**Kick-off: DC fast charging column**

Operators of car parks and roadside stops want one outdoor column that charges two cars at once and that a single technician can keep running. We will build 1,000 a year.

**Output**
- At least 140 kW to one 800 V car, or 70 kW each to two; batteries from 200 to 850 V.
- At least 200 A continuous in each of the two cables. Plugs to IEC 62196-3, configuration FF (CCS2).
- Some sites will later want 200 kW from the same housing.
- Safety to IEC 61851-23.

**Site**
- 400 V, three phases, 50 Hz, at most 350 A; fault current 25 kA. Five single-core conductors, 19 to 28 mm over the insulation, rise from the ground.
- Existing foundation: four M12 anchors, 620 mm apart across the front and 250 mm front to back.
- Outdoors, IP54, full output from -25 to 35 °C.
- A wall may stand 150 mm behind the column. Front and both sides are free.

**Size and handling**
- At most 1,000 mm wide, 900 mm deep and 2,050 mm high with plugs and cables hung up; at most 400 kg.
- Must be movable by crane and by fork truck.

**Use**
- Each cable at least 3 m long, and at least 100 mm clear of the ground when hung up.
- Card reader, emergency stop and stowed plugs between 600 and 1,200 mm above ground.
- A plug goes in and out of its stowage with one hand, at most 60 N.

**Service**
- One technician restores a failed power stage in one visit and lifts nothing over 20 kg.

**Our shop**
We are a sheet-metal and switchgear builder. We can't justify press tools for large panels, and these don't fit our deburring drums.

## Design

## What the brief turns into

I expect about 5 kW of loss but plan for 95% efficiency: 160 kW out then means 168 kW in and 8.4 kW of heat. The supply current is 168,000 / (1.73 x 400) = 243 A. An 800 V car takes 200 A at 160 kW. Air must cross from side to side, because the back may face a wall and the front holds screen and plugs. Nothing that needs service can sit at the back.

## Splitting the power so that one person can lift it

| Option | Result |
|---|---|
| One 160 kW stage | about 60 kg: fails the 20 kg limit |
| Two of 80 kW | about 30 kg each: fails |
| **Four of 40 kW** | about 15 kg each; two for each car |
| Eight of 20 kW in cases of the same height | ten for 200 kW: 10 x 96 = 960 mm of bays, where I have 622 |

Six bays at a pitch of 96 hold four modules and leave two spare. A module slides out to the left after two screws. Sprung clips at its rear grip upright copper bars, so nobody has to reach behind it. Each module rectifies the mains, then converts through three isolating resonant transformers.

Each pair of modules feeds one outlet. Two sharing contactors join the pairs when one car wants everything.

## Where the switchgear goes

Gear behind the rack would fit if I used the full 900 mm of depth, but a wall would block it. So breaker, contactor and mains gear stand under the bays and face the front door. DC gear and control boards hang on the rack's front. The rack is built and wired on the bench and enters, without its modules, through the front opening.

The bars are 30 x 5 copper. At their nameplate 305 A the AC risers carry 305 / 150 = 2.0 A/mm², and 305 / 95 = 3.2 beside an 11 mm hole. The DC bars carry 250 / 105 = 2.4 A/mm² beside a 9 mm hole. Clear guards cover live parts from the front, and a slotted laminate plate covers the risers from the right between 992 and 1,614 mm. The DC risers' ends stick out up to 147 mm above and below it and run forward past the rack's front, bare on that side: covers must be added before release.

## Moving 8.4 kW sideways without letting rain in

Three 200 mm fans on the right door pull air through louvres and a mat on the left, then through the modules. At 1,000 m³/h the rise is 8,400 / (0.278 x 1.15 x 1,005) = 26 K. Each side has 130 louvres that open downward, with about 0.059 m² of throat: 4.7 m/s. The fans blow into a plenum 36 deep, of which 30 stays free before the outlet mat, so all the louvres work. A 100 W heater keeps the AC gear dry in the cold.

At 40 °C outside the diodes are estimated just under 150 °C, so in hotter air each module reduces its current. A sensor on the wall of every heat sink, between two semiconductors, tells it when.

## A shell that stays tight

| Option | Result |
|---|---|
| Bolted panels on a frame | every joint needs a gasket |
| **Welded stainless shell** | only doors, glands and fittings need seals |

Each door opening has a welded collar 18 high that sheds water and presses into sponge. The front gasket is 8 thick in a gap of 5.5, a squeeze of 31%. The side doors are thin and bow between their cams, so theirs is 9 thick: 39% at the driven cam. Every door locks at three heights from one keyed handle.

The side doors hinge at their rear edges. At 105 degrees they reach 74 mm behind the back wall, or about 115 with a handle left raised, clear of a building 150 mm away.

Three channel skids form the plinth. Forks enter between them once the covers are off. The middle skid is notched R20 where the neutral conductor rises. Four blind M12 bosses under the roof take eye bolts. A stiff cabinet may hang from only two of them: 345 x 9.81 / 2 = 1,690 N each, where an M12 eye bolt may carry 240 kg, or 2,350 N, with its sling up to 45 degrees from upright.

## Keeping 3.4 m of cable off the ground

The cable leaves at about 1.73 m and ends at about 0.72 m. In one free loop, 3.4 m of cable would lie on the ground. A spring retractor would cure that but adds a wearing mechanism. A fixed hook at 716 mm splits the slack into short loops instead. With 60 N at its knee, 65 mm out, the 42 x 2.5 steel sees 60 x 65 / 43.75 = 89 N/mm².

The holster is a two-lobed cup that takes the plug one way up. It leans back 10 degrees, and a gutter drains it to the mouth. Weight alone won't seat the plug, so a leaf spring drops into the nose's locking window.

In the plug, the socket mouths lie 25 (earth), 22 (DC) and 16 mm (pilots) before the flange. Earth therefore makes first and the pilots last.

## Pieces, materials and processes at 1,000 a year

| Family | Material | Process and what it asks |
|---|---|---|
| Skids, deck | mild steel S235, 4 and 3 mm | laser, brake, weld, powder coat |
| Shell, front door | stainless 304, 2 and 3 mm | laser, brake, weld; flat roof and floor; large blanks are brushed, since they can't be tumbled |
| Side doors | stainless 304, 1.5 mm | turret press: one small tool forms every louvre |
| Rack, plates, module cases | galvanised DX51D | laser and brake; threads cut in the sheet |
| Bars | copper ETP, tinned at the joints | cut, bent flatwise at an inside radius of 5 |
| Combs, clamps, back plane | GPO-3 laminate | sawn or routed |
| Hinge blocks | stainless 304 | investment cast, 9,000 a year |
| Plug nose, carrier | PA6-GF30 V0 | moulded, with draft |
| Plug shells, holsters | PC V0 | moulded, with draft |
| Plug contacts | copper CuCr1Zr, silvered | turned, slit |
| Heat sinks | aluminium 6063-T6 | one extrusion, two lengths |
| Transformer cores | MnZn ferrite | pressed, fired, ground |
| Boards | FR4 | placed and soldered |

Bought: the 400 A four-pole breaker (36 kA), contactors, 500 A fuses, shunts, rail devices, fans, display, handles, glands, sensors and semiconductors.

## Order of assembly

1. Weld and coat plinth, shell and doors; bolt the shell down.
2. Build the rack on the bench, lift it in from the front and bolt it.
3. Fit gland plate and terminal guard.
4. Close the spare bays and slide in the tested modules.
5. Hang the side doors, then the front door; press in the lock's crank pin.
6. Connect doors and cables, fit holsters and plugs, test, and close the plinth.

## Check against the brief

| Target | Verdict |
|---|---|
| 140 kW, or 2 x 70 kW | 160 and 2 x 80 kW at the outlet lugs; **missed** at the car until the cable entry is enlarged |
| 200 A in each cable | **missed**: bars and contactors carry 250 A, but the entry suits a 21 mm sheath and two 14 mm cores need 28 |
| 200 to 850 V | designed for 155 to 950 V; to be tested |
| CCS2 plug | nose drawn to configuration FF; to be tested |
| 200 kW later | bays met; five modules draw 5 x 61 = 305 A; cooling to be tested |
| IEC 61851-23 | to be tested |
| 350 A, 25 kA | current met: 305 A nameplate; the breaker is rated 36 kA, bars, contactor and the 10 mm² taps are to be tested at 25 kA; the 63 A and 10 A breakers on the taps must be chosen for 25 kA, alone or backed up by the main one |
| Conductors 19 to 28 mm | met: five M40 glands |
| Anchors | met: 620 x 250 |
| IP54 | to be tested |
| -25 to 35 °C | to be tested; diodes are estimated just under 150 °C at 40 °C outside |
| Wall at 150 mm | met: doors need 74, about 115 with a handle left raised |
| 1,000 x 900 x 2,050 mm | 883 x about 765 x 1,850 with the 21 mm cable; to be worked out for the thicker one |
| 400 kg | estimated 345 kg; to be weighed |
| Crane and fork truck | provided for; lift to be tested |
| Cable 3 m | met: about 3.4 m |
| 100 mm off the ground | about 175 with the 21 mm cable; to be worked out for the thicker one |
| Controls 600 to 1,200 mm | met: stop at 779, reader at 1,053, plugs about 700 to 840 |
| Plug force 60 N | estimated 25 N in, 40 N out; to be tested |
| One technician, one visit, 20 kg lift | a module changes from the left after two screws; about 15 kg, to be weighed |

**Weak spots**
- I kept the cable entry slim for handling, and that was wrong for an uncooled cable. The model below still has the slim cable: before release, boot, clamp ribs and glands must be opened up, and the hook and the cable's hang worked out again, because a sheath of over 28 mm is too stiff for loops of about 70 mm radius.
- Below 320 V, light loads are fed in bursts; the current ripple this gives has yet to be worked out against IEC 61851-23.
- The heat sink temperature at which a module starts to reduce its current is still to be found by test.
- The touch screen is centred at 1,347 mm, high for a seated driver; I still have to ask the buyer whether it must come down.

design.py (build123d, millimetres) builds the pieces and their assembly, and ends with product, the parts list, where each made piece names the folder of its shop programs. Part 1 of 6:

FILE: design.py
"""DC fast charging column: 160 kW from four 40 kW modules, two CCS2 cables."""

from functools import cache
from itertools import cycle
from math import atan2, cos, degrees, radians, sin, tan

from build123d import *


X, Y, Z = Vector(1, 0, 0), Vector(0, 1, 0), Vector(0, 0, 1)
BOTH = (-1, 1)
CUT = Mode.SUBTRACT
TAP_DRILL = {3: 2.5, 5: 4.2, 12: 10.2}

# ---------------------------------------------------------------- sizes
# Cabinet. y = 0 is its face behind the front door.
HEIGHT = 1850
HALF = 357
FACET_HALF = 225
FACET_ANGLE = 20
CREASE_R = 8
BACK = 464
THIN, SKIN, THICK = 1.5, 2, 3  # sheet gauges
REBATE = 25  # from a door's outer face to the frame
RETURN = 20  # folded rim of the doors and the back
DOOR_GAP = 4
DOOR_BOTTOM = 101
POST = 50
FACET_SLOPE = tan(radians(FACET_ANGLE))
FRONT = -REBATE - (HALF - FACET_HALF) * FACET_SLOPE
FRAME_X = HALF - REBATE
LIFT_APART, LIFT_Y = 580, (60, 400)
LIFT_POINTS = [(s * LIFT_APART / 2, y) for s in BOTH for y in LIFT_Y]
ROOF_RAIL = (76, 25)
LIFT_D, LIFT_LONG, LIFT_CHAMFER, LIFT_THREAD = 30, 32, 2, (12, 21, 25)  # M12, tapped and drilled depth

# Plinth
PLINTH = 97
PLINTH_FRONT, PLINTH_BACK = -23, 458
COVER_BOTTOM, COVER_LIP = 1.5, 12
COVER_SCREW_X, COVER_SCREW_Z = 300, (15.5, 70.5)
SIDE_SCREW_Y = (20, 420)
SKID_WIDE, MID_SKID_WIDE = 72, 66
SKID_T = 4
SKID_HIGH = PLINTH - THICK
FLOOR = PLINTH + THICK
ANCHOR_X, ANCHOR_Y = 310, (100, 350)

# Openings, collars and gaskets
FRONT_OPEN_X, FRONT_OPEN_Z = (-314, 314), (128, 1815)
SIDE_OPEN_Y, SIDE_OPEN_Z = (70, 398), (128, 1620)
COLLAR_LIP, COLLAR_T, COLLAR_HIGH, COLLAR_R, ROOT_GAP = 6, 3, 18, 12, 1
FOAM_T, FOAM_SET = 3, 2  # flat gaskets, free and squeezed
GASKET_WIDE, GASKET_T, SIDE_GASKET_T = 12, 8, 9  # the side doors bow by 1 between their cams, so their foam is thicker
SEAL = REBATE - THIN  # from the frame to the gasket's seat
STILE_X, STILE_Z = 285, (158, 1785)

# Concealed hinges
DOOR_SWING = 105
EYE, EYE_R, EYE_HIGH, BLOCK_HIGH, PIN_D = 12, 2.5, 20, 40, 6
HINGE_OUT = SEAL - EYE / 2
HINGE_FOOT, HINGE_HEEL, HINGE_BORE, HINGE_THREAD = (16, 27), -8, PIN_D + 0.2, (5, 9.5, 11)
FRONT_HINGE_Z, SIDE_HINGE_Z = (280, 960, 1640), (260, 860, 1460)

# Side doors and louvres
SIDE_DOOR_Y, SIDE_DOOR_TOP = (POST + DOOR_GAP, BACK - RETURN - DOOR_GAP), 1640
LOUVRE_ROWS, LOUVRE_PITCH, LOUVRE_FIRST = 65, 21.1, 143
LOUVRE_WIDE, LOUVRE_HIGH = 11, 6
LOUVRE_LONG, LOUVRE_APART, AIR_Y = 108, 120, 257
PAN_WIDE, PAN_DEEP, PAN_T, PAN_Z = 268, 20, 2, (135, 1515)
PLENUM_DEEP, OUTLET_MAT = 36, 6  # the fans blow into 30 of free room behind all the louvres
EXHAUST_FAN, EXHAUST_DEEP, EXHAUST_HOLES, EXHAUST_Z = 200, 51, 170, (950, 1170, 1390)

# Swing handles and the three-point locks
DOOR_LOCK_Z, DOOR_LOCK_SPAN, DOOR_LOCK_HIGH, DOOR_LOCK_FLOOR = 998, (-97, 51), 12.5, 9.5
SIDE_LOCK_Z, SIDE_LOCK_SPAN, SIDE_LOCK_HIGH, SIDE_LOCK_FLOOR = 941, (-98, 22), 7.5, 1.5
DOOR_LOCK_Y, SIDE_LOCK_Y, LOCK_WIDE = 27, 95, 28
LEVER_LONG, LEVER_T = 85, 6
LEVER_WIDE, LEVER_LIFT, SQUARE = 18, 30, 8
LOCK_T, CAM_LONG, CRANK, CRANK_T, CRANK_X = 4, 36, 16, 8, 318
CRANK_PIN_LONG, CRANK_SEAT = 20, PIN_D - 0.02  # the crank is reamed for a press fit on its pin
CAM_TIP, CAM_FLANK, CAM_EDGE, CAM_RAMP = 10, 25, 0.8, 25
CAM_STOCK = 0.1  # ground off each face of the cams: 0.3 of end play on their shoulder screws
CAM_T = LOCK_T - 2 * CAM_STOCK
END_CAM_Z, CAM_ARM, LINK_WIDE, LINK_T = (260, 1500), 18, 12, 5  # a link turns each side door's end cams with its handle
CAM_TAIL = CAM_ARM * sin(radians(45))
SHOULDER_SCREWS, SHOULDER_LONG = {4: (5.5, 8.5, 2.4, 5), 6: (8, 13, 3.1, 9)}, LOCK_T + 0.1  # DIN 923: shoulder, head and its height, length of thread
PIVOT_PLAY, PIVOT_THREAD = 0.2, 12
GUIDE_D, GUIDE_NECK, GUIDE_THREAD = 16, (8, THICK + 0.6), (5, 12, 15)
CRANK_DROP = CRANK * sin(radians(45))
LOCK_BAR_X, LOCK_BAR_Y = 300, (4, 34)
GUIDE_LONG = HALF - SKIN - LOCK_BAR_X + 0.3
SWITCH_Y, SWITCH_Z = 107, 150
KEEPER_Z, GUIDE_Z, GUIDE_Y = (300, 920, 1620), (420, 1160, 1560), 19

# Front door fittings: width, height, corner radius; height of the middle
BADGE, BADGE_Z = (290, 110, 8), 1653
BEZEL, PICTURE, SCREEN_Z = (288, 232, 10), (246, 184.5), 1347
READER, READER_Z = (86, 110, 6), 1053
GLASS, SPIGOT, DISPLAY = (260, 200, 4), (268, 208), (284, 224, 36)
BUSH_HIGH = 12
STOP_D, STOP_Z = 40, 779
STOP_TRAVEL = 5
WALL, DRAFT = 2.5, 0.7  # of the mouldings

# Holsters
HOLSTER_X, HOLSTER_Z = 118, 785
POCKET_WIDE, POCKET_Z, POCKET_KNEE = 136, (701, 918), 868
SEAT_TILT = 10
HOLSTER_PLATE, PLATE_HOLES = (130, 166), (114, 147)
FLANGE, FLANGE_T, FLANGE_HOLES = (110, 143, 14), 4, (70, 117)
SEAT_OPENING, SEAT_FOAM_T, SEAT_FOAM_SET, FLANGE_FOAM_T = (92, 134, 8), 1.5, 1, 2
CUP_DEEP, CUP_STEP, CUP_PLAY, CUP_WALL, CUP_COLLAR = 50, 36.5, 0.25, 3, 3.5  # the DC shroud's pocket goes on behind the step
CUP_R = CUP_WALL / 2  # at its root and inside its floors
FLARE = (3, 4)  # of the cup's mouth: wide, deep
CUP_CHANNELS = [(8, -38, -58, -47.3), (14, 30, 51.8, 51.3)]  # the gutter and the catch's groove: width, inner y, outer y at the mouth and at the floor
LIMITER, BLIND_NUT = (5.3, 9, 13, 0.8), (6.4, 9.6, 9, 7)  # bore, shank, head and its height; shank, body, its height and the thread's depth
CATCH_T, CATCH_WIDE, CATCH_TONGUE, CATCH_SCREW_Y = 0.8, 12, 6, 38
CATCH_LEAD, CATCH_HOLD, CATCH_DIP = 30, 45, 3.3  # the two flanks of its vee, and the vee's depth in the nose's window
MAGNET, HOLSTER_SENSOR, HOLSTER_SENSOR_Y = (4, 10), (19, 23, 6), 6.3

# Plug, face to IEC 62196-3 FF (CCS2). Its z points out of the holster, its y up.
NOSE_FLANGE, NOSE_T = (72, 102, 26), 5
CORD, SEAL_LINE, RING_Z = 1.5, (61, 92, 21.5), (1.5, 3.5)  # O-rings of the flange and the contacts
COLLAR, CRIMP_DEEP, SLIT, PINCH = 1.5, 18, 0.8, 0.1  # of the contacts
SOCKET_LIP, SOCKET_RELIEF = 2.5, 0.3  # the fingers grip the pin with their lips; behind these the bore is wider by the relief
BOOT_NECK, CLAMP_RIBS = 32, (13, 21)  # the ribs lie this far inside the outlet
PE_Y, DC_Y, DC_APART = 21.5, -27.5, 27
NOSE_HIGH, NOSE_DRAFT, LEAD_IN, ROOT_R = 93.6, 0.6, 1, 0.5
WAIST, WAIST_Y, WAIST_HOLE_X, WAIST_HOLE_END = 35, -6.5, 12, -32.5
SHROUD_D, SHROUD_FLAT, SHROUD_R = 63, NOSE_HIGH / 2 - PE_Y, 14
FLUTE, FLUTES_X = (5, 3.8, 1), (-15.5, -8, 8, 15.5)  # they thin the wall under the shroud's flat
WELL_D, WELL_FLAT, WELL_R, WELL_DEEP = 51.8, 18.9, 2, 35.5  # type 2 female, at half the well's depth
RECESS, RECESS_Z, RECESS_DEEP, WINDOW_DEEP = (7, 10), -23, 5, 7.5  # windows through both shrouds for the car's locking pin and the holster's catch
HEAD_POCKET, BARRIER = (9, 3.1), (19.2, 22, 2.5)  # the screws' heads lie sunk, DIN 974; a ring round each DC contact enters the nose
SCREW_RING, SCREW_GLAND = (4, 1), (6.4, 0.75)  # an O-ring under each head, and its seat
DC_SHROUD, DC_WELL, NOSE_LONG = 38.6, 31.6, 48.5
CONTACTS = {  # places, tube, its length, contact, pin, crimp bore
    "power": ([(s * DC_APART / 2, DC_Y) for s in BOTH], 23, 45, 15, 8, 11.5),
    "earth": ([(0, PE_Y)], 13.8, 27.5, 10, 6, 7),
    "pilot": ([(s * 8, PE_Y + 11.2) for s in BOTH], 9.3, 27.5, 6, 3, 2.5),
}
SOCKETS = {"earth": (25, 8.5), "power": (22, 11), "pilot": (16, 4.8)}  # reach, and size over the fingers: earth makes first, the pilots last
NOSE_HOLES = [(-18, 32.5), (18, 32.5), (-24, -5.8), (24, -5.8), (0, -38.5)]
CARRIER_Z, BOSS_TOP, CRIMP_END = 8, 23, 32
SLEEVE_D, SLEEVE_END, PARTITION_END = 7.8, 13, 34  # they shut in the screw between the poles: over 20 of creepage
# Stations of a shell: upper point (z, y), lower point (z, y), half width, corner radius, and the lower corners' if it differs
BARREL = [((5, 49), (5, -49), 33, 24), ((30, 44.5), (25, -49), 32, 23), ((62, 26), (45, -52), 31, 21),
          ((92, -10), (68, -62), 30, 18), ((134, -41), (98, -82), 29.5, 14), ((174, -76.5), (126, -110.5), 29.5, 12)]
GRIP = [((24, 41), (24, 12), 13, 11), ((75, 37), (72, 9), 13, 11), ((120, 27), (111, 1), 13, 11),
        ((165, 4), (149, -19), 13, 11), ((192, -15), (160, -48), 13, 11), ((218, -39), (169, -83.5), 13, 11, 3.5)]
GRIP_GROOVES = [(146, 15, 27), (172, -0.5, 34), (194, -16.5, 38), (211, -32, 43)]  # (z, y) on the crown, and its slope
HEEL_LEDGE, HEEL_DEEP, HEEL_RAMP = -18, 12, 8  # the pocket in the grip's heel: its lower wall, its depth, and where its floor starts to rise
SHELL_ROOT_R, LIP_ROOT_R = 1.2, 0.8  # inside, at the end walls and ribs; at the lip, beside the carrier
SHELL_SCREWS = [(74, 23), (128, 9), (178, -24), (52, -41.5), (108, -80)]  # (z, y)
SHELL_GATE = (-109, 126.6)  # (y, z) at the lowest edge

# Cable exits and hooks
CABLE_D = 21
EXIT_X, EXIT_Z, EXIT_TILT, GLAND_LONG = 333, 1764, 30, 42
EXIT_Y, EXIT_WIDE, EXIT_SEAT = 230, 60, 28
HOOK_Z, HOOK_KNEE, HOOK_TIP, HOOK_ANGLE, HOOK_T = 716, 422, 39, 60, 2.5
HOOK_WIDE, HOOK_LEG = 42, 90

# Rack
RACK_HALF, RACK_Y, RACK_WIDE, RACK_T = 285, 234, 286, 2.5
RACK_FRONT, RACK_REAR = RACK_Y - RACK_WIDE / 2, RACK_Y + RACK_WIDE / 2
RACK_Z, RACK_MID, BAFFLE_Y, ARCH_X = (992, 1614), 1300, 44, (-235, 240)
BAY_PITCH, SHELF_HIGH = 96, 22
BAY_Z = [1020 + k * BAY_PITCH for k in range(6)]
FILLED, SPARE = (0, 1, 3, 4), (2, 5)
BACK_RAIL_Z = (180, 1695)
STANDOFF = 12
DC_FACE = RACK_FRONT - STANDOFF - THICK
AC_FACE = RACK_REAR + RACK_T - STANDOFF - THICK

# Power module: x runs from its face to its clips
MODULE_LONG, MODULE_HALF, MODULE_HIGH = 460, 140, 88
EAR_HALF, EAR_HOLE = 161, 154
MODULE_FAN, MODULE_FAN_DEEP, MODULE_FAN_HOLES, MODULE_FAN_PITCH = 80, 38, 71.5, 81
HANDLE_Y, HANDLE_SPAN = 130, 55
LAMP_D, LAMP_DEEP, LAMP_HEADER_Y = 6, 16, -114
BOARD_X, BOARD_Y, BOARD_Z, BOARD_T = (44, 456), (3, 135), 8, 2
BOARD_TOP, BOARD_MID = BOARD_Z + BOARD_T, sum(BOARD_Y) / 2
STRAP, STRAP_X = (10, 24), (56, 170)  # plus, minus
HEADER_X, HEADER_Z, LINK_HEADER_Y, FAN_HEADER_Y, SOCKET_PITCH = 51, BOARD_TOP + 5.5, 42, (62, 82, 102), 2.5
CAPACITOR, CAPACITOR_PITCH = (57.5, 35, 50), (52.5, 20.3)  # DC link film capacitor on four pins
LEG_PITCH, LEG_OUT, LEG_HOLE = 5.45, 3.5, 1.5  # TO-247
LEAD_HOLE, LITZ_HOLE, CAPACITOR_HOLE, CLIP_HOLE, SIGNAL_HOLE = 2.9, 3.6, 1.5, 1.6, 1
PIN_PLAY, PIN_LONG = 0.25, BOARD_T + 1
LINER_T = 0.5
SINK_LONG, DIODE_SINK_LONG, SINK_WIDE, SINK_WALL, SINK_FLOOR = 90, 100, 82, 9, 4
SINK_FIN, SINK_GAP, SINK_GAPS, WING, WING_FINS = 2, 3, 14, 22, 8  # fins from wall to wall, and wings over the devices
SINK_PITCH = SINK_FIN + SINK_GAP
SINK_HIGH = SINK_FLOOR + SINK_GAPS * SINK_PITCH
SINK_SENSOR = (6, 4, 15)  # wide, deep, high
CHOKE_OUT, CHOKE_IN, CHOKE_HIGH = 56, 30, 45
CHOKE_BUILD, CHOKE_FACE_BUILD, CHOKE_EYE_BUILD = 3, 4, 6  # one layer of wire outside, two in the eye
CORE_LONG, CORE_WIDE, CORE_HIGH, CORE_LEG, CORE_WINDOW = 72, 32, 37.5, 22, (14, 27)
CORE_GAP = 3  # in the middle leg: 20 microhenry across the primary
BOBBIN_T, LEAD_OUT = 1.8, CORE_WIDE / 2 + 10  # the pads of both windings lie over 7 from the core
BOBBIN_OUT, PRIMARY_OUT, BARRIER_OUT, SECONDARY_OUT, WRAP_OUT = 2, 7.4, 8, 13.1, 13.6  # from the middle leg to the outside of each
MARGIN = 7  # of tape at both ends of each winding: 14 of creepage from primary to secondary
BOBBIN_HALF, BOBBIN_ROOT_R = CORE_WINDOW[1] - BOBBIN_T, BOBBIN_T / 2
PRIMARY_TURNS, SECONDARY_TURNS, TURN_VOLTS, CONVERTER_HZ = 8, 8, 54, 112000  # at 950 V, where the flux is highest: 0.15 T
PHASE_Y, POLE_Y, SIGNAL_Y = (104, 69, 34), (-104, -54), -22  # L1, L2, L3; plus, minus
CLIP_X, CLIP_WIDE, CLIP_HIGH, CLIP_FOOT = (432, 490), 20, 24, 16

# Bars 30 x 5 and switchgear
BAR, BAR_T, RISER_X = 30, 5, 206
COMB_X, COMB_HIGH, CLAMP_T = (193, 233), 20, 10
COMB_SLOT, COMB_THREAD, CLAMP_LONG = BAR_T + 0.2, (5, 15, 18), RACK_WIDE - 40
COMB_Z = [BAY_Z[k] + 60 for k in (0, 2, 3, 5)]
POLE_PITCH = 48
POLE_X = [RISER_X - k * POLE_PITCH for k in (3, 2, 1, 0)]  # N, L1, L2, L3
BREAKER_Z, BREAKER_REACH, BREAKER_PAD, BREAKER_DEEP = 490, 112, 35, 105
BREAKER_SIZE, TOGGLE_PIVOT, TOGGLE_THROW = (198, 257), 80, 15
MAINS_CORE, MAINS_CORE_AT, MAINS_CORE_OUT = (176, 42, 15, 28), (141.5, 636), 44  # window, build and length; it closes round the three links and the neutral's tap
CONTACTOR_Z, CONTACTOR_REACH = 790, 90
CONTACTOR_PAD = AC_FACE - (RACK_Y + PHASE_Y[1] + BAR_T / 2)
SUPPLY_Z, SUPPLY_POST_Z, SUPPLY_Y, LUG_HOLES = 265, 335, 312, 30
SUPPLY_PITCH, SPREAD_LONG = 60, 44  # the supply bars spread the poles to the glands' pitch
SUPPLY_X = [sum(POLE_X) / 4 + (k - 1.5) * SUPPLY_PITCH for k in range(4)]
SUPPLY_GLAND, GLAND_PLAY = (40, 45, 48, 28), 0.3  # thread, across flats, length and bore: it grips 19 to 28, cores of up to 240 mm2
JOGGLE_Z = 660
MAINS_LUG, SENSE_LUG = (10.5, 17, 4.5, 2), (8.4, 14, 3.5, 1.5)  # of the taps: hole, palm, bore, thickness
EARTH_X, EARTH_Z, EARTH_WAY_X = -135, 290, range(-78, 42, 17)
POST_HIGH, STUDS_APART, FUSE_PITCH = 65, 40, 100
DC_BAR_Y = DC_FACE - POST_HIGH
ROWS, SHARE_X = (365, 440), (RISER_X, 270)  # plus, minus; rows lie this far above and below the rack's middle
FUSE_X, OUTPUT_X, LUG_X, LEG_POST = 80, -60, -150, 210
RESISTOR_X, RESISTOR_UP, RESISTOR_LONG = 135, 225, 68
LOOM, LOOM_X, LOOM_UP, TRUNK_X, LEG_X = 30, -7, 180, -211, -249  # the wiring runs this far before the plates, in these lanes
FEED_Z, FEED_OUT, COIL_Z = [659 + 9 * k for k in (3, 2, 1, 0)], 75, 784  # where the taps of N to L3 and the coil's wires pass the AC guard
SENSE_OUT, SENSE_OVER, SENSE_X, SENSE_UP, COIL_UP = 20, 82, -125, 325, 336  # the 1000 V sense wires keep to lanes of their own
DOOR_TRUNK_X, DOOR_DUCT_Z = -205, 1299
CLEAT_X, CLEAT_Z, CLEAT_T = -272, [BAY_Z[k] + 64 for k in (0, 4)], 20
CLEAT_POST, CLEAT_STUD = 80, 5  # the stud stays out of the bay
CORES_APART, CORE_D, EARTH_D = 24, 14, 9
TOP_CLEAT_X, TOP_CLEAT_Y = (-150, 10), 190  # these carry the right cable's cores over the rack
EARTH_CLIP_X, EARTH_CLIP_Z, EARTHS_APART, EARTH_OUT = -301, (350, 900, 1520), 11, 7.5
DUCT_WIDE, DUCT_HIGH, DUCT_PITCH = 25, 40, 12
DUCT_LONG = {"Short": 240, "Middle": 312, "Long": 672}
DIN_LONG, DIN_HIGH = 250, 7.5
CONTROL_BOARDS = {"main": (120, 120), "relay": (100, 170), "outlet": (150, 90)}
HEADER_PITCH, HEADER_TOP = 3.81, 8.5
HEADERS = {  # x and y of the first pin, and the way the row runs
    "main": {"supply": (48, 0, 90), "display": (48, 47, -90), "reader": (48, 28, -90), "boards": (48, -14, -90), "router": (48, -42, -90), "modules": (28, -53, 0)},
    "relay": {"supply": (-38, 0, -90), "coils": (-38, -14, -90), "sensors": (-38, -49, -90), "bus": (26, -73, 0),
              "fan 1": (-38, 68, -90), "fan 2": (-38, 45, -90), "fan 3": (-38, 22, -90)},
    "outlet": {"supply": (63, 2, -90), "coils": (63, 32, -90), "meters": (63, -23, -90), "cable": (-60, -37, 0)},
}
LAN_PEGS = (-48, -38)


# ---------------------------------------------------------------- modelling aids
def at(point, way=Z, across=None):
    """A place whose z points along way."""
    way = Vector(way)
    return Plane(point, across or (X if abs(way.X) < 1e-6 else Y if abs(way.Y) < 1e-6 else Z), way).location


def grid(wide, high, z=0):
    """The corners of a rectangle, or the ends of a line, about the origin."""
    return [Pos(x, y, z) for x in sorted({-wide / 2, wide / 2}) for y in sorted({-high / 2, high / 2})]


def on(places, spots):
    """Each spot on each place."""
    return [place * spot for place in places for spot in spots]


def lifted(places, z):
    return on(places, [Pos(0, 0, z)])


def behind(places, grip):
    """Where the nuts of these screws stand."""
    return on(places, [Pos(0, 0, -grip) * Rot(180, 0, 0)])


def level(z):
    """Sketch in x and y, extrude upward."""
    return Plane.XY.offset(z)


def front(y):
    """Sketch in x and z, extrude to the front."""
    return Plane.XZ.offset(-y)


def side(x):
    """Sketch in y and z, extrude to the right."""
    return Plane.YZ.offset(x)


def span(middle, size):
    return middle - size / 2, middle + size / 2


def outline(points):
    """A polygon; a third number rounds that corner."""
    with BuildSketch() as sketch:
        Polygon(*[p[:2] for p in points], align=None)
        for p in points:
            if len(p) == 3:
                fillet(sketch.vertices().sort_by_distance((p[0], p[1], 0))[0], p[2])
    return sketch.sketch


def panel(wide, high, radius=0):
    with BuildSketch() as sketch:
        RectangleRounded(wide, high, radius) if radius else Rectangle(wide, high)
    return sketch.sketch


def oblong(apart, wide, angle=0):
    with BuildSketch() as sketch:
        SlotCenterToCenter(apart, wide, rotation=angle)
    return sketch.sketch


def beside(points, gap):
    """The line that runs gap to the left of an open line."""
    points = [Vector(p) for p in points]
    lefts = [Z.cross((b - a).normalized()) for a, b in zip(points, points[1:])]
    moved = [p + (m + n) * (gap / (1 + m.dot(n))) for p, m, n in zip(points, lefts[:1] + lefts, lefts + lefts[-1:])]
    return [(p.X, p.Y) for p in moved]


def folded(points, t, radius=None):
    """Section of a bent sheet that lies to the left of the line; the inside radius is one thickness unless given."""
    radii = radius if isinstance(radius, list) else [radius or t] * (len(points) - 2)
    near, far = list(points), beside(points, t)
    for k, radius in enumerate(radii, 1):
        a, b, c = (Vector(p) for p in points[k - 1:k + 2])
        to_left = (b - a).cross(c - b).Z > 0
        near[k], far[k] = (*near[k], radius + t * to_left), (*far[k], radius + t * (not to_left))
    return outline(near + far[::-1])


def prism(plane, sketch, depth, mode=Mode.ADD, taper=0):
    extrude(plane * sketch, abs(depth), dir=plane.z_dir * (1 if depth > 0 else -1), taper=taper, mode=mode)


def block(x, y, z, mode=Mode.ADD):
    with Locations([(sum(x) / 2, sum(y) / 2, sum(z) / 2)]):
        Box(abs(x[1] - x[0]), abs(y[1] - y[0]), abs(z[1] - z[0]), mode=mode)


def boss(places, d, high):
    with Locations(places):
        Cylinder(d / 2, high, align=(Align.CENTER, Align.CENTER, Align.MIN))


def drill(places, d, depth):
    """Holes that run from each place against its z, as a screw does."""
    with Locations(places):
        Cylinder(d / 2, depth, align=(Align.CENTER, Align.CENTER, Align.MAX), mode=CUT)


def bore(places, d, depth):
    """Blind holes that end in the drill's point."""
    drill(places, d, depth)
    cones(behind(places, depth), d, 0, d / 2 / tan(radians(59)), CUT)


def tap(places, d, depth, drilled):
    drill(places, d, depth)
    bore(places, TAP_DRILL[d], drilled)


def cones(places, root, tip, long, mode=Mode.ADD):
    with Locations(places):
        Cone(root / 2, tip / 2, long, align=(Align.CENTER, Align.CENTER, Align.MIN), mode=mode)


def windows(places, wide, high, depth):
    with Locations(places):
        Box(wide, high, depth, align=(Align.CENTER, Align.CENTER, Align.MAX), mode=CUT)


def turned(points):
    """Revolves a profile of (radius, z) about z."""
    revolve(Plane.XZ * outline(points), Axis.Z)


def hexagon(across, z, high, mode=Mode.ADD):
    with BuildSketch() as sketch:
        RegularPolygon(across / 2, 6, major_radius=False)
    prism(level(z), sketch.sketch, high, mode)


def flange(middle, out, up, long, high, t, relief=0):
    """Folds a leg up from a sheet. middle lies on the sharp outer corner of the bend."""
    plane = Plane(middle, out, out.cross(up))
    if relief:
        prism(plane.offset(-long / 2 - relief), Pos(-1.5 * t, t / 2) * panel(3 * t, t), long + 2 * relief, CUT)
    prism(plane.offset(-long / 2), folded([(-4 * t, 0), (0, 0), (0, high)], t), long)


def pan(place, wide, high, rim, t):
    """A sheet with four rims that rise along the place's z."""
    plane = Plane(place)
    prism(plane, panel(wide - 4 * t, high - 4 * t), t)
    for way, reach, long in ((plane.x_dir, wide, high), (plane.y_dir, high, wide)):
        for s in BOTH:
            flange(plane.origin + way * (s * reach / 2), way * s, plane.z_dir, long - 4 * t, rim, t)


def other_hand(part):
    return part.mirror(Plane.YZ)


# ---------------------------------------------------------------- places
def facet_y(x, inset=0):
    """y of the three-faced front, or of a face that lies inset behind it."""
    if abs(x) <= FACET_HALF:
        return FRONT + inset
    return FRONT + (abs(x) - FACET_HALF) * FACET_SLOPE + inset / cos(radians(FACET_ANGLE))


def on_facet(s, x, z):
    """On the left (-1), middle (0) or right (1) face of the front."""
    return Pos(s * x, facet_y(s * x), z) * Rot(0, 0, s * FACET_ANGLE) * Rot(90, 0, 0)


def on_door(x, z):
    return at((x, FRONT, z), -Y)


def in_door(x, z):
    return at((x, FRONT + SKIN, z), Y)


def on_side(s, y, z, x=HALF):
    return at((s * x, y, z), X * s, Y * s)


def on_dc(x, up, out=0):
    return at((x, DC_FACE - out, RACK_MID + up), -Y)


def on_ac(x, z, out=0):
    return at((x, AC_FACE - out, z), -Y)


def in_row(rail, widths):
    """Devices side by side up to the right end of a DIN rail."""
    return [rail * Pos(DIN_LONG / 2 - 3 - sum(other + 2 for other in widths[k:]) + wide / 2, 0, DIN_HIGH) for k, wide in enumerate(widths)]


FACETS = [(-HALF, -REBATE), (-FACET_HALF, FRONT), (FACET_HALF, FRONT), (HALF, -REBATE)]
DOOR_LINE = [(-HALF, RETURN - REBATE), *FACETS, (HALF, RETURN - REBATE)]
DOOR_RADII = [SKIN, CREASE_R, CREASE_R, SKIN]
ORIGIN = [Pos()]

# Plinth
FRONT_TABS = [on_facet(s, COVER_SCREW_X, 0) for s in (-1, 0, 1)]
REAR_TABS = [at((s * COVER_SCREW_X, PLINTH_BACK + THIN, 0), Y, -X) for s in (-1, 0, 1)]
COVER_HOLES = [Pos(0, z) for z in COVER_SCREW_Z]
SIDE_COVER_SCREWS = on([on_side(s, y, 0, HALF + THIN) for s in BOTH for y in SIDE_SCREW_Y], COVER_HOLES)
FLOOR_BOLTS = [Pos(s * ANCHOR_X, y, FLOOR) for s in BOTH for y in ANCHOR_Y]

# Hinges: front, left and right door. x runs along the door, y out of it.
FRONT_AXIS = (SKIN + EYE / 2 - HALF, -HINGE_OUT)
SIDE_AXIS = (FRAME_X + HINGE_OUT, SIDE_DOOR_Y[1] - THIN - EYE / 2)
HINGES = [at((*FRONT_AXIS, z), -Z) for z in FRONT_HINGE_Z] + [at((s * SIDE_AXIS[0], SIDE_AXIS[1], z), Z * s, -Y) for s in BOTH for z in SIDE_HINGE_Z]
HINGE_HOLES = [at((sum(HINGE_FOOT) / 2, -HINGE_OUT - SKIN, s * 8), -Y) for s in BOTH]
HINGE_SCREWS = on(HINGES, HINGE_HOLES)
UPRIGHT_HINGES = [Pos(hinge.position) for hinge in HINGES]

# Locks, door switches, hooks and glands
DOOR_LOCK = on_side(1, DOOR_LOCK_Y, DOOR_LOCK_Z)
SIDE_LOCKS = [on_side(s, SIDE_LOCK_Y, SIDE_LOCK_Z) for s in BOTH]
LOCK_HOLES = [Pos(0, 16), Pos(0, -92)]
CRANK_PLACE = DOOR_LOCK * Pos(0, 0, CRANK_X - HALF - CRANK_T)
CAM_PLACES, END_CAMS = ([at((s * (FRAME_X - SKIN - CAM_T), SIDE_LOCK_Y, z), X * s, -Y) for s in BOTH for z in zs] for zs in ([SIDE_LOCK_Z], END_CAM_Z))
CAM_BUSH_LONG = SEAL + SKIN
CAM_FLANKS = [Pos(CAM_LONG, s * CAM_TIP / 2) * Rot(0, 0, 90 + s * (90 - CAM_FLANK)) for s in BOTH]  # x runs along the flank, y into the cam
LINKS = [on_side(s, SIDE_LOCK_Y + CAM_TAIL, -CAM_TAIL, FRAME_X - SKIN) for s in BOTH]
LINK_HOLES = behind([Pos(0, z) for z in (END_CAM_Z[0], SIDE_LOCK_Z, END_CAM_Z[1])], 0)
GUIDES = [at((LOCK_BAR_X - 0.3, GUIDE_Y, z), -X) for z in GUIDE_Z]
DOOR_SWITCHES = [at((-260, 0, 1797), -Y)] + [on_side(s, SWITCH_Y, SWITCH_Z, FRAME_X) for s in BOTH]
HOOKS = [on_side(s, POST / 2, HOOK_Z) for s in BOTH]
HOOK_HOLES = [Pos(0, up, HOOK_T) for up in (45, 75)]
EXITS = [at((s * EXIT_X, EXIT_Y, EXIT_Z), (s * sin(radians(EXIT_TILT)), 0, -cos(radians(EXIT_TILT)))) for s in BOTH]
EXIT_KNEE = (EXIT_X - EXIT_SEAT * cos(radians(EXIT_TILT)), EXIT_Z - EXIT_SEAT * sin(radians(EXIT_TILT)))
EXIT_LINE = [(HALF - SKIN, EXIT_KNEE[1] - (HALF - SKIN - EXIT_KNEE[0]) / tan(radians(EXIT_TILT))), EXIT_KNEE,
             (HALF - SKIN, EXIT_Z + (HALF - SKIN - EXIT_X) * tan(radians(EXIT_TILT)))]
GLAND_Z, GLAND_PLATE_SIZE, GLAND_OPENING = FLOOR + FOAM_SET + THICK, (444, 104, 5), (402, 60, 8)
GLAND_PLATE = Pos(52, SUPPLY_Y, GLAND_Z)
GLAND_PLATE_SCREWS = on([GLAND_PLATE], grid(424, 84) + grid(0, 84))
SUPPLY_GLANDS = [Pos(x, SUPPLY_Y, GLAND_Z) for x in (-70, *SUPPLY_X)]
DATA_GLAND = Pos(-120, SUPPLY_Y, GLAND_Z)

# Side doors
PAN_MIDDLE, PAN_HIGH = sum(PAN_Z) / 2, PAN_Z[1] - PAN_Z[0]
PANS = [on_side(s, AIR_Y, PAN_MIDDLE, HALF - THIN - deep - PAN_T) for s, deep in zip(BOTH, (PAN_DEEP, PLENUM_DEEP))]
PAN_HOLES = behind(grid(PAN_WIDE - 24, 1300) + grid(PAN_WIDE - 24, 0), 0)
FAN_SPOTS = behind([Pos(0, z - PAN_MIDDLE) for z in EXHAUST_Z], 0)
EXHAUST_FANS = on(PANS[1:], FAN_SPOTS)

# Front door
POCKET_LINE = [(FRONT + SKIN, POCKET_Z[1]), (FRONT + SKIN + (POCKET_KNEE - POCKET_Z[0]) * tan(radians(SEAT_TILT)), POCKET_KNEE), (FRONT + SKIN, POCKET_Z[0])]
SEAT = Pos(0, FRONT + SKIN + (HOLSTER_Z - POCKET_Z[0]) * tan(radians(SEAT_TILT)), HOLSTER_Z) * Rot(90 - SEAT_TILT, 0, 0)
POCKETS = [Pos(s * HOLSTER_X, 0, 0) for s in BOTH]
SEATS = on(POCKETS, [SEAT])
HOLSTER_PLATES = lifted(SEATS, SEAT_FOAM_SET)
PLUGS = lifted(HOLSTER_PLATES, SKIN + FLANGE_T)
CATCH_SCREW = Pos(0, CATCH_SCREW_Y, CATCH_T - CUP_DEEP)
DISPLAY_EARS, READER_EARS = grid(DISPLAY[0] + 20, 150), grid(90, 0)
DOOR_BUSHES = on([in_door(0, SCREEN_Z)], DISPLAY_EARS) + on([in_door(0, READER_Z)], READER_EARS)
EARTH_BUSHES = [in_door(-150, 420), *[at((s * (HALF - THIN), 300, 1560), X * -s, -Y) for s in BOTH], Pos(EARTH_X + EARTH_WAY_X[2], 190, FLOOR) * Rot(0, 0, -90),
                *[at((s * (FRAME_X - SKIN), 415, 1590), X * -s, Z) for s in BOTH]]


def station_plane(upper, lower):
    """The plane of a shell's station: y toward its upper point, z away from the nose."""
    top, bottom = Vector(0, upper[1], upper[0]), Vector(0, lower[1], lower[0])
    return Plane((top + bottom) / 2, X, X.cross(top - bottom))


OUTLET = station_plane(*BARREL[-1][:2]).location
HEEL = Plane(station_plane(*GRIP[-1][:2]).location * Pos(0, 0, 0.5) * Rot(0, -DRAFT, 0))
LOCK_WINDOWS = [at((s * SHROUD_D / 2, PE_Y, RECESS_Z), X * s) for s in BOTH] + [at((0, NOSE_HIGH / 2, RECESS_Z), Y)]
LOCK_RECESSES = [at((s * (DC_APART + DC_SHROUD) / 2, DC_Y, RECESS_Z), X * s) for s in BOTH]
SHELL_BOSSES = [at((0, y, z), X) for z, y in SHELL_SCREWS]

# Rack
BAYS = [Pos(-RACK_HALF, RACK_Y, z) for z in BAY_Z]
MODULES = [BAYS[k] for k in FILLED]
EAR_HOLES = [at((-SKIN, s * EAR_HOLE, MODULE_HIGH / 2), -X) for s in BOTH]
LEDGE_X, LEDGE_LONG = -50, 450
LEDGES = [Pos(LEDGE_X, RACK_Y + s * RACK_WIDE / 2, z) * Rot(0, 0, 90 + s * 90) for s in BOTH for z in BAY_Z]
SHELVES = [Pos(LEDGE_X, RACK_Y, RACK_Z[0]), Pos(LEDGE_X, RACK_Y, RACK_Z[1]) * Rot(180, 0, 0)]
SHELF_HOLES = [at((x, s * (RACK_WIDE / 2 + RACK_T), 9), Y * s) for x in (-170, 0, 170) for s in BOTH]
COMB_HOLES = [at((x, RACK_Y + s * (RACK_WIDE / 2 + RACK_T), 0), Y * s) for x in (203, 223) for s in BOTH]
CLAMP_HOLES = [at((COMB_X[1] + THICK, y, 0), X) for y in (155, 240, 320.5)]
COMB_RELIEFS = [(RISER_X + BAR / 2 - 1, RACK_Y + y + s * 1.8) for y in PHASE_Y + POLE_Y for s in BOTH]
COMBS = [Pos(0, 0, z) for z in COMB_Z]
RACK_SCREWS = [at((x, RACK_REAR, z), -Y) for z in BACK_RAIL_Z for x in (-220, 220)]
FOOT_SCREWS = [Pos(x, RACK_FRONT + 18, FLOOR + RACK_T) for x in (-256, 258)]
PARTITION_SCREWS = [at((-RACK_HALF - SKIN, RACK_Y + s * EAR_HOLE, z), -X) for s in BOTH for z in (200, 600, 990)]
TOP_BAFFLE_SCREWS = [at((-RACK_HALF - SKIN, RACK_Y + s * EAR_HOLE, 1602), -X) for s in BOTH]
SIDE_BAFFLE_SCREWS = [at((RACK_T - RACK_HALF, BAFFLE_Y + 16, z), X) for z in (220, 780, 1605)]
DC_PLATE_SCREWS = [on_dc(x, s * up) for x, up in ((-235, 150), (238, 150), (90, 255)) for s in BOTH]
AC_PLATE_SCREWS = [on_ac(x, z) for x, z in ((-255, 250), (-255, 660), (-255, 965), (-30, 250), (-30, 965), (230, 225), (235, 965))]
SIGNAL_SOCKETS = [at((COMB_X[1], RACK_Y + SIGNAL_Y, z + BOARD_TOP + CLIP_HIGH / 2), X) for z in BAY_Z]

# Inside a module
MODULE_FANS = [at((0, k * MODULE_FAN_PITCH, MODULE_HIGH / 2), X) for k in (-1, 0, 1)]
MODULE_FAN_SCREWS = behind(on(MODULE_FANS, grid(MODULE_FAN_HOLES, MODULE_FAN_HOLES)[::3]), SKIN)  # two a fan, across its corners
HANDLES = [at((-SKIN, s * HANDLE_Y, MODULE_HIGH / 2), -X) for s in BOTH]
HANDLE_SCREWS = behind(on(HANDLES, grid(0, HANDLE_SPAN)), SKIN + THIN)
LAMP = HANDLES[0]
LID_SCREWS = [at((x, s * MODULE_HALF, 78), Y * s) for x in (50, 240, 430) for s in BOTH]
POST_X, POST_Y = (BOARD_X[0] + 6, 288, BOARD_X[1] - 9), (BOARD_Y[0] + 6, BOARD_Y[1] - 6)
TRANSFORMER_X, TRANSFORMER_STEP = 241, (37, 33)  # staggered, so that air passes between them; a post stands between the outer two
BOARD_POSTS = [Pos(*spot) for s, middle in zip(BOTH, (TRANSFORMER_X, POST_X[1]))
               for x, inner, outer_x in zip(POST_X, (26, POST_Y[0], POST_Y[0]), (POST_X[0], middle, POST_X[2])) for spot in ((x, s * inner), (outer_x, s * POST_Y[1]))]
SINKS = [Pos(235, BOARD_MID, BOARD_TOP), Pos(120, -BOARD_MID, BOARD_TOP), Pos(372, -BOARD_MID, BOARD_TOP)]  # rectifier, primary, secondary
SINK_HOLES = behind(grid(70, 0), BOARD_T)
DEVICE_SPOTS = [at((x, s * SINK_WIDE / 2, 20), Y * s, X * -s) for s in BOTH for x in (-30, 0, 30)]
DEVICE_LEGS = [at((k * LEG_PITCH, -15, LEG_OUT), -Y) for k in (-1, 0, 1)]
SINK_SENSOR_SPOT = Pos(15, SINK_WIDE / 2, 0)  # midway between two devices
SINK_SENSOR_PINS = [[(x, SINK_SENSOR[1] / 2)] for x in span(0, 3)]
CHOKES = [Pos(x, BOARD_MID + y, BOARD_TOP) * Rot(0, 0, turn) for x, y, turn in ((378, 33, 180), (322, 0, 0), (378, -33, 180))]  # L1, L2, L3
TRANSFORMERS = [Pos(TRANSFORMER_X + k * TRANSFORMER_STEP[0], s * TRANSFORMER_STEP[1] - BOARD_MID, BOARD_TOP + CORE_HIGH) * Rot(0, 0, 90 - 90 * s) for k, s in ((-1, -1), (1, -1), (0, 1))]
LINK_CAPACITORS = [Pos(100, BOARD_MID + y, BOARD_TOP) for y in (-39, 0, 39)]
CLIPS = [Pos(0, y, BOARD_TOP) for y in PHASE_Y + POLE_Y]
# The pins of each terminal. Primaries come down toward the board's middle, secondaries outside.
CHOKE_LEADS = [[(CHOKE_OUT / 2, s * y) for y in (5, 9)] for s in BOTH]
WINDING_LEADS = [[(x, -LEAD_OUT) for x in xs] for xs in ((-22, -17.5), (-8.5, -4))] + [[(end * x, LEAD_OUT) for x in (11.5, 16, 20.5)] for end in BOTH]  # start and end of primary and secondary
WINDING_ENDS = [(-12, -20.8), (-5, -20.8), (-14, LEAD_OUT), (14, LEAD_OUT)]  # here each litz rope leaves its coil, sleeved, and parts into tails
CAPACITOR_PINS = [[(x, y) for y in span(0, CAPACITOR_PITCH[1])] for x in span(0, CAPACITOR_PITCH[0])]
CLIP_PINS = [[(x, y) for x in (-4.5, -1.5, 1.5, 4.5) for y in (-5, 0, 5)]]
SIGNAL_PINS = [[(x + step, y) for step in (-1.5, 1.5) for y in (-2, 2)] for x in (-6, 0, 6)]
CLIP_SEAT, SIGNAL_SEAT, SIGNAL_PLUG = Pos(CLIP_X[0] + CLIP_FOOT / 2, 0), Pos(CLIP_X[0] + 10, 0), Pos(0, SIGNAL_Y, BOARD_TOP)

# AC plate
BREAKER = on_ac(sum(POLE_X) / 4, BREAKER_Z)
BREAKER_HOLES = grid(2 * POLE_PITCH, 160, 20)
MAINS_CHOKE = on_ac(*MAINS_CORE_AT)
MAINS_CHOKE_HOLES = on([Pos(0, 24)], grid(190, 0, THICK))
CONTACTOR = on_ac(POLE_X[2], CONTACTOR_Z)
CONTACTOR_HOLES = grid(160, 120, 5)
BREAKER_BOLTS = [on_ac(x, BREAKER_Z + s * BREAKER_REACH, BREAKER_PAD + BAR_T) for s in BOTH for x in POLE_X]
CONTACTOR_BOLTS = [on_ac(x, CONTACTOR_Z + s * CONTACTOR_REACH, CONTACTOR_PAD + BAR_T) for s in BOTH for x in POLE_X[1:]]
TAP_LUGS = on(lifted(BREAKER_BOLTS[4:5], -BAR_T) + BREAKER_BOLTS[5:], [Rot(0, 0, -90)])  # the neutral's lies on its pad, the others on the links
SUPPLY_BARS = [on_ac(x, SUPPLY_Z, BREAKER_PAD + BAR_T / 2) * Rot(0, 180 * (x > pole), 0) * Pos(0, 0, -BAR_T / 2) for x, pole in zip(SUPPLY_X, POLE_X)]
SUPPLY_POSTS = [on_ac((x + pole) / 2, SUPPLY_POST_Z) for x, pole in zip(SUPPLY_X, POLE_X)]
EARTH_BAR = on_ac(EARTH_X, EARTH_Z, BREAKER_PAD)
EARTH_POSTS = [on_ac(EARTH_X + s * 100, EARTH_Z) for s in BOTH]
EARTH_WAYS = [Pos(x, 0, BAR_T) for x in EARTH_WAY_X]
AC_RAILS = [on_ac(-145, z) for z in (815, 590, 470)]
AC_GUARD_X, AC_GUARD_Z, AC_GUARD_FOOT = (28, 256), (401, 985), 22
TERMINAL_GUARD_X, TERMINAL_GUARD_Z, TERMINAL_FOOT_TOP = (16, AC_GUARD_X[1]), (GLAND_Z + 5, AC_GUARD_Z[0] - 1), 262
AC_GUARD_SCREWS = [on_ac(x, z, SKIN) for (left, right), zs in ((AC_GUARD_X, (450, 930)), (TERMINAL_GUARD_X, (135, 248))) for x in (left - 13, right + 13) for z in zs]

# DC plate: the lower rows feed the left cable, the upper rows the right one
DC_ROWS = [s * up for s in BOTH for up in ROWS]
DC_CONTACTORS = [on_dc(OUTPUT_X, up) for up in DC_ROWS] + [on_dc(x, 0) * Rot(0, 0, 90) for x in SHARE_X]
DC_CONTACTOR_HOLES = grid(84, 0, 5)
FUSE_POSTS = [on_dc(FUSE_X + s * FUSE_PITCH / 2, up) for up in DC_ROWS for s in BOTH]
LUG_POSTS = [on_dc(LUG_X, up) for up in DC_ROWS]
LEG_POSTS = [on_dc(x, s * LEG_POST) for s in BOTH for x in SHARE_X]
RISER_LAPS = [on_dc(RISER_X, up, POST_HIGH + BAR_T) for up in DC_ROWS]
DC_STUDS = on(DC_CONTACTORS, grid(STUDS_APART, 0, POST_HIGH + BAR_T))
SENSE_LUGS = DC_STUDS[:2 * len(DC_ROWS):2]  # on the outlet side of each output contactor
BAR_BOLTS = (lifted(FUSE_POSTS + LUG_POSTS, POST_HIGH + BAR_T + THICK) + lifted(LEG_POSTS, POST_HIGH + BAR_T)
             + lifted(SENSE_LUGS, SENSE_LUG[3]) + [stud for stud in DC_STUDS if stud not in SENSE_LUGS])
DC_RAILS = [on_dc(-80, s * 260) for s in BOTH]  # over 20 of room between terminals and duct

RESISTORS = [on_dc(RESISTOR_X, s * RESISTOR_UP) * Rot(0, 0, 90) for s in BOTH]
PILLARS, PILLAR_HIGH = [on_dc(x, s * 290) for x in (-232, 160) for s in BOTH], 95
BOARD_PLACES = {"main": [on_dc(-110, 0, STANDOFF - THICK)], "relay": [on_dc(90, 0, STANDOFF - THICK)], "outlet": [on_dc(-125, s * 118, STANDOFF - THICK) for s in BOTH]}
CONTROL_POSTS = [p for kind, (wide, high) in CONTROL_BOARDS.items() for p in on(BOARD_PLACES[kind], grid(wide - 10, high - 10))]
ROUTER = on_dc(80, 126)
ROUTER_UP = 120
DIN_HOLES = grid(DIN_LONG - 25, 0, 1)
DIN_DEVICES = {  # width, height, depth, what its front has
    "AC arrester": (72, 90, 66, "cartridges"), "Arrester breaker": (72, 90, 70, "toggle"), "Auxiliary breaker": (36, 90, 70, "toggle"), "Hygrostat": (36, 70, 62, "dial"),
    "Supply 24V": (86, 125, 125, "vents"), "Supply 12V": (40, 125, 113, "vents"), "Safety relay": (22.5, 100, 112, "window"),
    "Terminal block": (72, 64, 50, "cartridges"), "Heater": (70, 110, 62, "vents"), "Mains filter": (72, 110, 100, "vents"), "Tap fuses": (36, 90, 62, "cartridges"),
    "DC meter": (72, 90, 66, "window"), "Insulation monitor": (45, 90, 66, "dial"), "DC arrester": (36, 90, 66, "cartridges"), "Discharge relay": (36, 90, 66, "window"),
}
DIN_POLE, DIN_NOSE, DIN_SHOULDER = 18, 45, 44
FINE_POLES = {"Supply 12V": 12, "Insulation monitor": 9, "Safety relay": 5}  # their terminals lie closer
# The AC arrester hangs straight under its breaker and over the earth bar: from tap to earth its leads are under 0.5 m.
DIN_ROWS = [(AC_RAILS[:1], ["Supply 24V", "Supply 12V", "Terminal block", "Hygrostat"]), (AC_RAILS[1:2], ["Safety relay", "Mains filter", "Arrester breaker"]),
            (AC_RAILS[2:], ["Heater", "Auxiliary breaker", "AC arrester"]), (DC_RAILS, ["Insulation monitor", "DC arrester", "Tap fuses", "DC meter", "Discharge relay"])]
DIN_PLACES = {name: [in_row(rail, [DIN_DEVICES[n][0] for n in names])[k] for rail in rails] for rails, names in DIN_ROWS for k, name in enumerate(names)}
DIN_PLACES["Heater"] = on(DIN_PLACES["Heater"], [Pos(-58, 0)])  # it stands clear of its neighbours
FLOOD_SENSOR = Pos(-60, 190, FLOOR)
GROMMETS = [on_side(-1, SWITCH_Y, SWITCH_Z, RACK_HALF + SKIN / 2), on_side(1, SWITCH_Y, SWITCH_Z, RACK_HALF - RACK_T / 2)]


def slot_x(x):
    """The nearest slot of a level wiring duct."""
    return LOOM_X + DUCT_PITCH * round((x - LOOM_X) / DUCT_PITCH)


def slot_z(z):
    """The nearest slot of an upright one."""
    return RACK_MID + DUCT_PITCH * round((z - RACK_MID) / DUCT_PITCH)


AC_LANES = [slot_z(rail.position.Z + over) for rail, over in zip(AC_RAILS, (110, 120, -105))]  # the last lies under its row: the heater's warm air has room to rise
UPRIGHT = Rot(0, 0, 90)
DUCTS = {
    "Short": [on_ac(slot_x(-150), z) for z in AC_LANES],
    "Middle": [on_dc(slot_x(-70), s * LOOM_UP) for s in BOTH] + [on_dc(LOOM_X, 0) * UPRIGHT],
    "Long": [on_ac(LOOM_X, slot_z(600)) * UPRIGHT, at((LEG_X, RACK_FRONT - RACK_T, slot_z(520)), -Y) * UPRIGHT],
}
DOOR_DUCT = in_door(DOOR_TRUNK_X, DOOR_DUCT_Z) * UPRIGHT
TOP_CLEATS = [Pos(x, TOP_CLEAT_Y, RACK_Z[1] - SHELF_HIGH + SKIN) * UPRIGHT for x in TOP_CLEAT_X]
CLEAT_POSTS = [at((CLEAT_X, RACK_FRONT - RACK_T, z), -Y) for z in CLEAT_Z] + TOP_CLEATS
EARTH_CLIPS = [at((EARTH_CLIP_X, BAFFLE_Y + SKIN, z), -Y) for z in EARTH_CLIP_Z]
DUCT_SCREWS = [screw for size, ducts in DUCTS.items() for screw in on(ducts, grid(DUCT_LONG[size] - 72, 0, THIN))]


# ---------------------------------------------------------------- plinth
def channel(x0, x1):
    """Section of a skid, open to the left."""
    return folded([(x0, 0), (x1, 0), (x1, SKID_HIGH), (x0, SKID_HIGH)], SKID_T)


@cache
def make_right_skid():
    inner, step = HALF - SKID_WIDE, HALF - 9
    with BuildPart() as skid:
        prism(front(PLINTH_BACK), channel(inner, HALF), PLINTH_BACK - FRONT)
        plan = [(HALF, PLINTH_BACK), (inner, PLINTH_BACK), (inner, facet_y(inner, SKIN)), (step, facet_y(step, SKIN)), (step, PLINTH_FRONT), (HALF, PLINTH_FRONT)]
        prism(level(0), outline(plan), SKID_HIGH, Mode.INTERSECT)
        drill(FLOOR_BOLTS, 14, FLOOR)  # cabinet bolts above, M12 anchors below
        drill(SIDE_COVER_SCREWS, 8, 10)
        for y in ANCHOR_Y:  # hand holes at the anchors
            prism(side(HALF), Pos(y, SKID_HIGH / 2) * panel(90, 50, 12), -SKID_T, CUT)
    return skid.part


def make_left_skid():
    return other_hand(make_right_skid())


def make_middle_skid():  # open to the right, with both flanges cut back where the neutral's site cable rises to its gland
    with BuildPart() as skid:
        prism(front(PLINTH_BACK), Pos(0, SKID_HIGH) * Rot(0, 0, 180) * channel(*span(0, MID_SKID_WIDE)), PLINTH_BACK - FRONT - SKIN)
        drill([Pos(SUPPLY_X[0], SUPPLY_Y, SKID_HIGH)], SUPPLY_GLAND[0], SKID_HIGH)
    return skid.part


def make_cover_tab():
    with BuildPart() as tab:
        block(span(0, 28), (SKID_T, SKID_HIGH - SKID_T), (-THIN - SKID_T, -THIN))
        drill(COVER_HOLES, 8, 10)
    return tab.part


def make_plinth_deck():
    inset = COVER_LIP + 1
    with BuildPart() as deck:
        edge = [(-HALF, facet_y(HALF, inset)), *beside(FACETS, inset)[1:3], (HALF, facet_y(HALF, inset))]
        prism(level(SKID_HIGH), outline([*edge, (HALF, PLINTH_BACK), (-HALF, PLINTH_BACK)]), THICK)
        prism(level(SKID_HIGH), Pos(0, 225) * panel(2 * (HALF - SKID_WIDE), 370, 10), THICK, CUT)
        drill(FLOOR_BOLTS, 14, 10)
    return deck.part


def make_front_cover():
    facet_long = (HALF - FACET_HALF) / cos(radians(FACET_ANGLE))
    with BuildPart() as cover:
        prism(level(COVER_BOTTOM), folded(FACETS, THIN, CREASE_R), PLINTH - 4 * THIN - COVER_BOTTOM)
        for s, long in ((-1, facet_long), (0, 2 * FACET_HALF), (1, facet_long)):  # a lip on each face, relieved at the creases
            face = Plane(on_facet(s, (HALF + FACET_HALF) / 2, PLINTH) * Pos(s * THIN, 0))
            flange(face.origin, Z, -face.z_dir, long - 2 * THIN * (2 - abs(s)), COVER_LIP, THIN)
        drill(on(FRONT_TABS, COVER_HOLES), 9, THIN)
    return cover.part


def make_rear_cover():
    with BuildPart() as cover:
        block((-HALF, HALF), (PLINTH_BACK, PLINTH_BACK + THIN), (COVER_BOTTOM, PLINTH))
        drill(on(REAR_TABS, COVER_HOLES), 9, THIN)
    return cover.part


def make_side_cover():
    with BuildPart() as cover:
        block((HALF, HALF + THIN), (PLINTH_FRONT, PLINTH_BACK), (COVER_BOTTOM, PLINTH))
        drill(SIDE_COVER_SCREWS, 9, THIN)
    return cover.part


# ---------------------------------------------------------------- shell
# Sills and lintels are strips, welded in all round: a bend relief would let water past the gaskets.
SIDE_OPEN_MID, EAVE_Z = sum(SIDE_OPEN_Y) / 2, SIDE_DOOR_TOP + DOOR_GAP


def switch_tab(place, t):
    """A tongue that carries a door switch."""
    prism(Plane(place), panel(24, 46), -t)
    drill([place], 12.2, t)


def make_floor():
    with BuildPart() as floor:
        block((-FRAME_X, FRAME_X), (0, BACK - SKIN), (PLINTH, FLOOR))
        block((SKIN - HALF, HALF - SKIN), (0, POST), (PLINTH, FLOOR))
        prism(Plane(GLAND_PLATE), panel(*GLAND_OPENING), PLINTH - GLAND_Z, CUT)
        drill(GLAND_PLATE_SCREWS, 5, 10)
        drill(FLOOR_BOLTS, 14, THICK)
        drill(FOOT_SCREWS, 6, 10)
        drill(on([FLOOD_SENSOR], grid(44, 0)), 4, THICK)
    return floor.part


def make_front_sill():
    with BuildPart() as sill:
        block(FRONT_OPEN_X, (0, THICK), (FLOOR, FRONT_OPEN_Z[0]))
    return sill.part


def make_side_sill():
    with BuildPart() as sill:
        block((FRAME_X - THICK, FRAME_X), SIDE_OPEN_Y, (FLOOR, SIDE_OPEN_Z[0]))
        switch_tab(DOOR_SWITCHES[2], THICK)
    return sill.part


def make_front_lintel():
    with BuildPart() as lintel:
        block(FRONT_OPEN_X, (0, SKIN), (FRONT_OPEN_Z[1], HEIGHT - SKIN))
        switch_tab(DOOR_SWITCHES[0], SKIN)
    return lintel.part


def make_side_lintel():
    with BuildPart() as lintel:
        block((FRAME_X - SKIN, FRAME_X), SIDE_OPEN_Y, (SIDE_OPEN_Z[1], EAVE_Z + 3 * SKIN))
    return lintel.part
